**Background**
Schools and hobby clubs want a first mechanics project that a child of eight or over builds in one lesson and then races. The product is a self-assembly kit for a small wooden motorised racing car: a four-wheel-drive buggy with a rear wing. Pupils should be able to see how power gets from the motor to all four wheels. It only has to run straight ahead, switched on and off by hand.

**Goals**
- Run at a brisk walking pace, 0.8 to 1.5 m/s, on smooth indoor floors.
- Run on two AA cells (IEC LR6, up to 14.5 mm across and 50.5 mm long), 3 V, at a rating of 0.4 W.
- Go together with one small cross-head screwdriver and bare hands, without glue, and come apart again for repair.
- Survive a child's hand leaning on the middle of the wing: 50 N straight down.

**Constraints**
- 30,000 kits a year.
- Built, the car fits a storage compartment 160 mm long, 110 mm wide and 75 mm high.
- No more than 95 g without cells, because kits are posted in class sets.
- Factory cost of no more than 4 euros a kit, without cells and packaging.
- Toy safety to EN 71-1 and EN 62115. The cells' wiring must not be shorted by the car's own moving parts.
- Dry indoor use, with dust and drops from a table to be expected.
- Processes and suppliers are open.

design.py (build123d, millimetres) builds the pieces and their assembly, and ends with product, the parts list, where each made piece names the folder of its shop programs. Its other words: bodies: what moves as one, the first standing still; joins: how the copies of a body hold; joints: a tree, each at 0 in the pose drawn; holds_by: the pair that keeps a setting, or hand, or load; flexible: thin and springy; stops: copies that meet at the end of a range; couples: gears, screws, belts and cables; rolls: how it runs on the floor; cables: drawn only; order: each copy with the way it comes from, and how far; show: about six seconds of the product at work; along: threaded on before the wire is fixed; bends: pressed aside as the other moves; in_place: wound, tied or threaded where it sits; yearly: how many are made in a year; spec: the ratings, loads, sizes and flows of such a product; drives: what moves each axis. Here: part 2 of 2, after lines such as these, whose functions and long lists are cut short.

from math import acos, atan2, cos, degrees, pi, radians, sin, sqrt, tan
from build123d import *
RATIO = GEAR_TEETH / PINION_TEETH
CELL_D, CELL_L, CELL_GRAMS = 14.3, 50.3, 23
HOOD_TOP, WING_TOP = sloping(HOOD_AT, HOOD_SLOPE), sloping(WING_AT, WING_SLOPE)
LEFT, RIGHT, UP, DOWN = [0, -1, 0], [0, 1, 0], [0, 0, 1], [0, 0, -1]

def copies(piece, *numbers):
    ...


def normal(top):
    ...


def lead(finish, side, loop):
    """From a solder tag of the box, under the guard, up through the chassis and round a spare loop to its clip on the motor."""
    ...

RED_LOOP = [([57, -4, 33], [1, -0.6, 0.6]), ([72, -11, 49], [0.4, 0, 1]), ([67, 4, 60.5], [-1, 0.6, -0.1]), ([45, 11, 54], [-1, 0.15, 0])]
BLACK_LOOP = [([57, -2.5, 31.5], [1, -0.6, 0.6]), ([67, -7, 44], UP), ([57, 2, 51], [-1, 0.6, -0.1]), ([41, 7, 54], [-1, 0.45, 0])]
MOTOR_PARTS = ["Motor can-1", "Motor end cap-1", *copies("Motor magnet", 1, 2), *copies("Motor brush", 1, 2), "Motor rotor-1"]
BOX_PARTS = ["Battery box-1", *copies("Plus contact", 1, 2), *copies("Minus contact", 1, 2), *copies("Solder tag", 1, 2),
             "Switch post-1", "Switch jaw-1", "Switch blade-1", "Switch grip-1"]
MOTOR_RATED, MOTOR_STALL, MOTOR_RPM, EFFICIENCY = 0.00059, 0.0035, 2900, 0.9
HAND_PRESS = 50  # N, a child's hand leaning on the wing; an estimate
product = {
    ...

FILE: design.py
    "bends": [["Switch jaw-1", "Switch blade-1"]],
    "couples": [
        {"follows": "motor", "drive": "rear axle", "ratio": -RATIO, "between": ["Pinion-1", "Axle gear-1"]},
        {"follows": "front axle", "drive": "rear axle", "between": ["Pulley-1", "Pulley-2"], "belt": "Band-1"},
    ],
    "drives": [{"joint": "rear axle", "by": ["Motor can-1", "Motor rotor-1"], "rated": MOTOR_RATED * RATIO * EFFICIENCY,
                "peak": MOTOR_STALL * RATIO * EFFICIENCY, "speed": MOTOR_RPM * 6 / RATIO}],
    "rolls": {"along": [-1, 0, 0], "driven_by": "rear axle",
              "wheels": [["front axle", "Wheel-1"], ["front axle", "Wheel-2"], ["rear axle", "Wheel-3"], ["rear axle", "Wheel-4"]]},
    # One rail: 3 V from two AA cells, 0.12 A running and 0.53 A stalled, on 26 AWG leads. There is no driver, brake or sensor.
    # Cell 1 plus, solder tag, red lead, motor, black lead, solder tag, cell 2 minus; cell 2 plus, jaw, blade, post, cell 1 minus.
    # The knife switch is the only control, and opening it cuts the drive.
    "cables": [lead("red plastic", -1, RED_LOOP), lead("black plastic", 1, BLACK_LOOP)],
    "order": [
        {"group": "motor unit", "steps": [
            {"put": MOTOR_PARTS},
            {"put": ["Shaft board-1"], "from": LEFT, "travel": 15},
            {"put": ["Pinion-1"], "from": LEFT, "travel": 10},
            {"put": ["End board-1"], "from": RIGHT, "travel": 10}]},
        # the right wheel goes on until the axle seats in it, with the long sleeve against its hub
        *[{"group": f"axle unit {n}", "steps": [
            {"put": [f"Axle-{n}"]},
            {"put": [f"Long sleeve-{n}"], "from": RIGHT, "travel": 20},
            {"put": [f"Wheel-{2 * n}"], "from": RIGHT, "travel": 15}]} for n in (1, 2)],
        {"put": ["Chassis-1"]},
        {"put": BOX_PARTS, "from": DOWN, "travel": 20},
        {"put": copies("Short screw", 3, 4), "from": DOWN, "travel": 20},
        {"put": ["@motor unit"], "from": UP, "travel": 20},
        {"put": ["Lead guard-1"], "from": [1, 0, 0], "travel": 20},  # from the tail, over the collars of the solder tags
        {"put": copies("Short screw", 1, 2), "from": DOWN, "travel": 20},
        # here the box's two leads are fed up through their hole, and their clips pushed on to the motor's terminals
        {"put": copies("Terminal clip", 1, 2), "from": UP, "travel": 10},
        {"put": copies("Side plate", 1, 2), "from": UP, "travel": 30},
        {"put": copies("Long screw", 1, 2, 3, 4), "from": DOWN, "travel": 20},
        {"put": ["Hood-1"], "from": normal(HOOD_TOP), "travel": 20},
        {"put": copies("Long screw", 5, 6), "from": normal(HOOD_TOP), "travel": 15},
        {"put": ["Wing-1"], "from": normal(WING_TOP), "travel": 15},
        {"put": copies("Long screw", 7, 8), "from": normal(WING_TOP), "travel": 15},
        {"put": ["Axle gear-1"], "from": DOWN, "travel": 30},
        # each axle is pushed in until its long sleeve meets the right lug; the gear's hub meanwhile stands on the left lug
        {"put": ["@axle unit 1"], "from": RIGHT, "travel": 85},
        {"put": ["@axle unit 2"], "from": RIGHT, "travel": 85},
        # the left wheel is squeezed on against the right one, and takes pulley and sleeve the last of their way
        {"put": copies("Sleeve", 1, 2), "from": LEFT, "travel": 20},
        {"put": copies("Pulley", 1, 2), "from": LEFT, "travel": 15},
        {"put": copies("Wheel", 1, 3), "from": LEFT, "travel": 15},
        {"put": ["Band-1"], "in_place": "wound"},  # a closed ring, stretched over the left wheels and the step into the grooves
        {"put": copies("Cell", 1, 2), "from": DOWN, "travel": 25},
    ],
    "show": [
        {"move": {"switch": 60}, "seconds": 0.7},
        {"move": {"switch": 0}, "seconds": 0.7},
        {"move": {"rear axle": 1080}, "seconds": 4, "steady": True},
        {"move": {"switch": 60}, "seconds": 0.7},
    ],
    "spec": {"size": [140, None, None], "grams": 95 + 2 * CELL_GRAMS, "volts": 3, "watts": 0.4,
             "loads": [{"on": "Wing-1", "newtons": HAND_PRESS, "way": DOWN, "at": list(WING_TOP.position)}]},
}
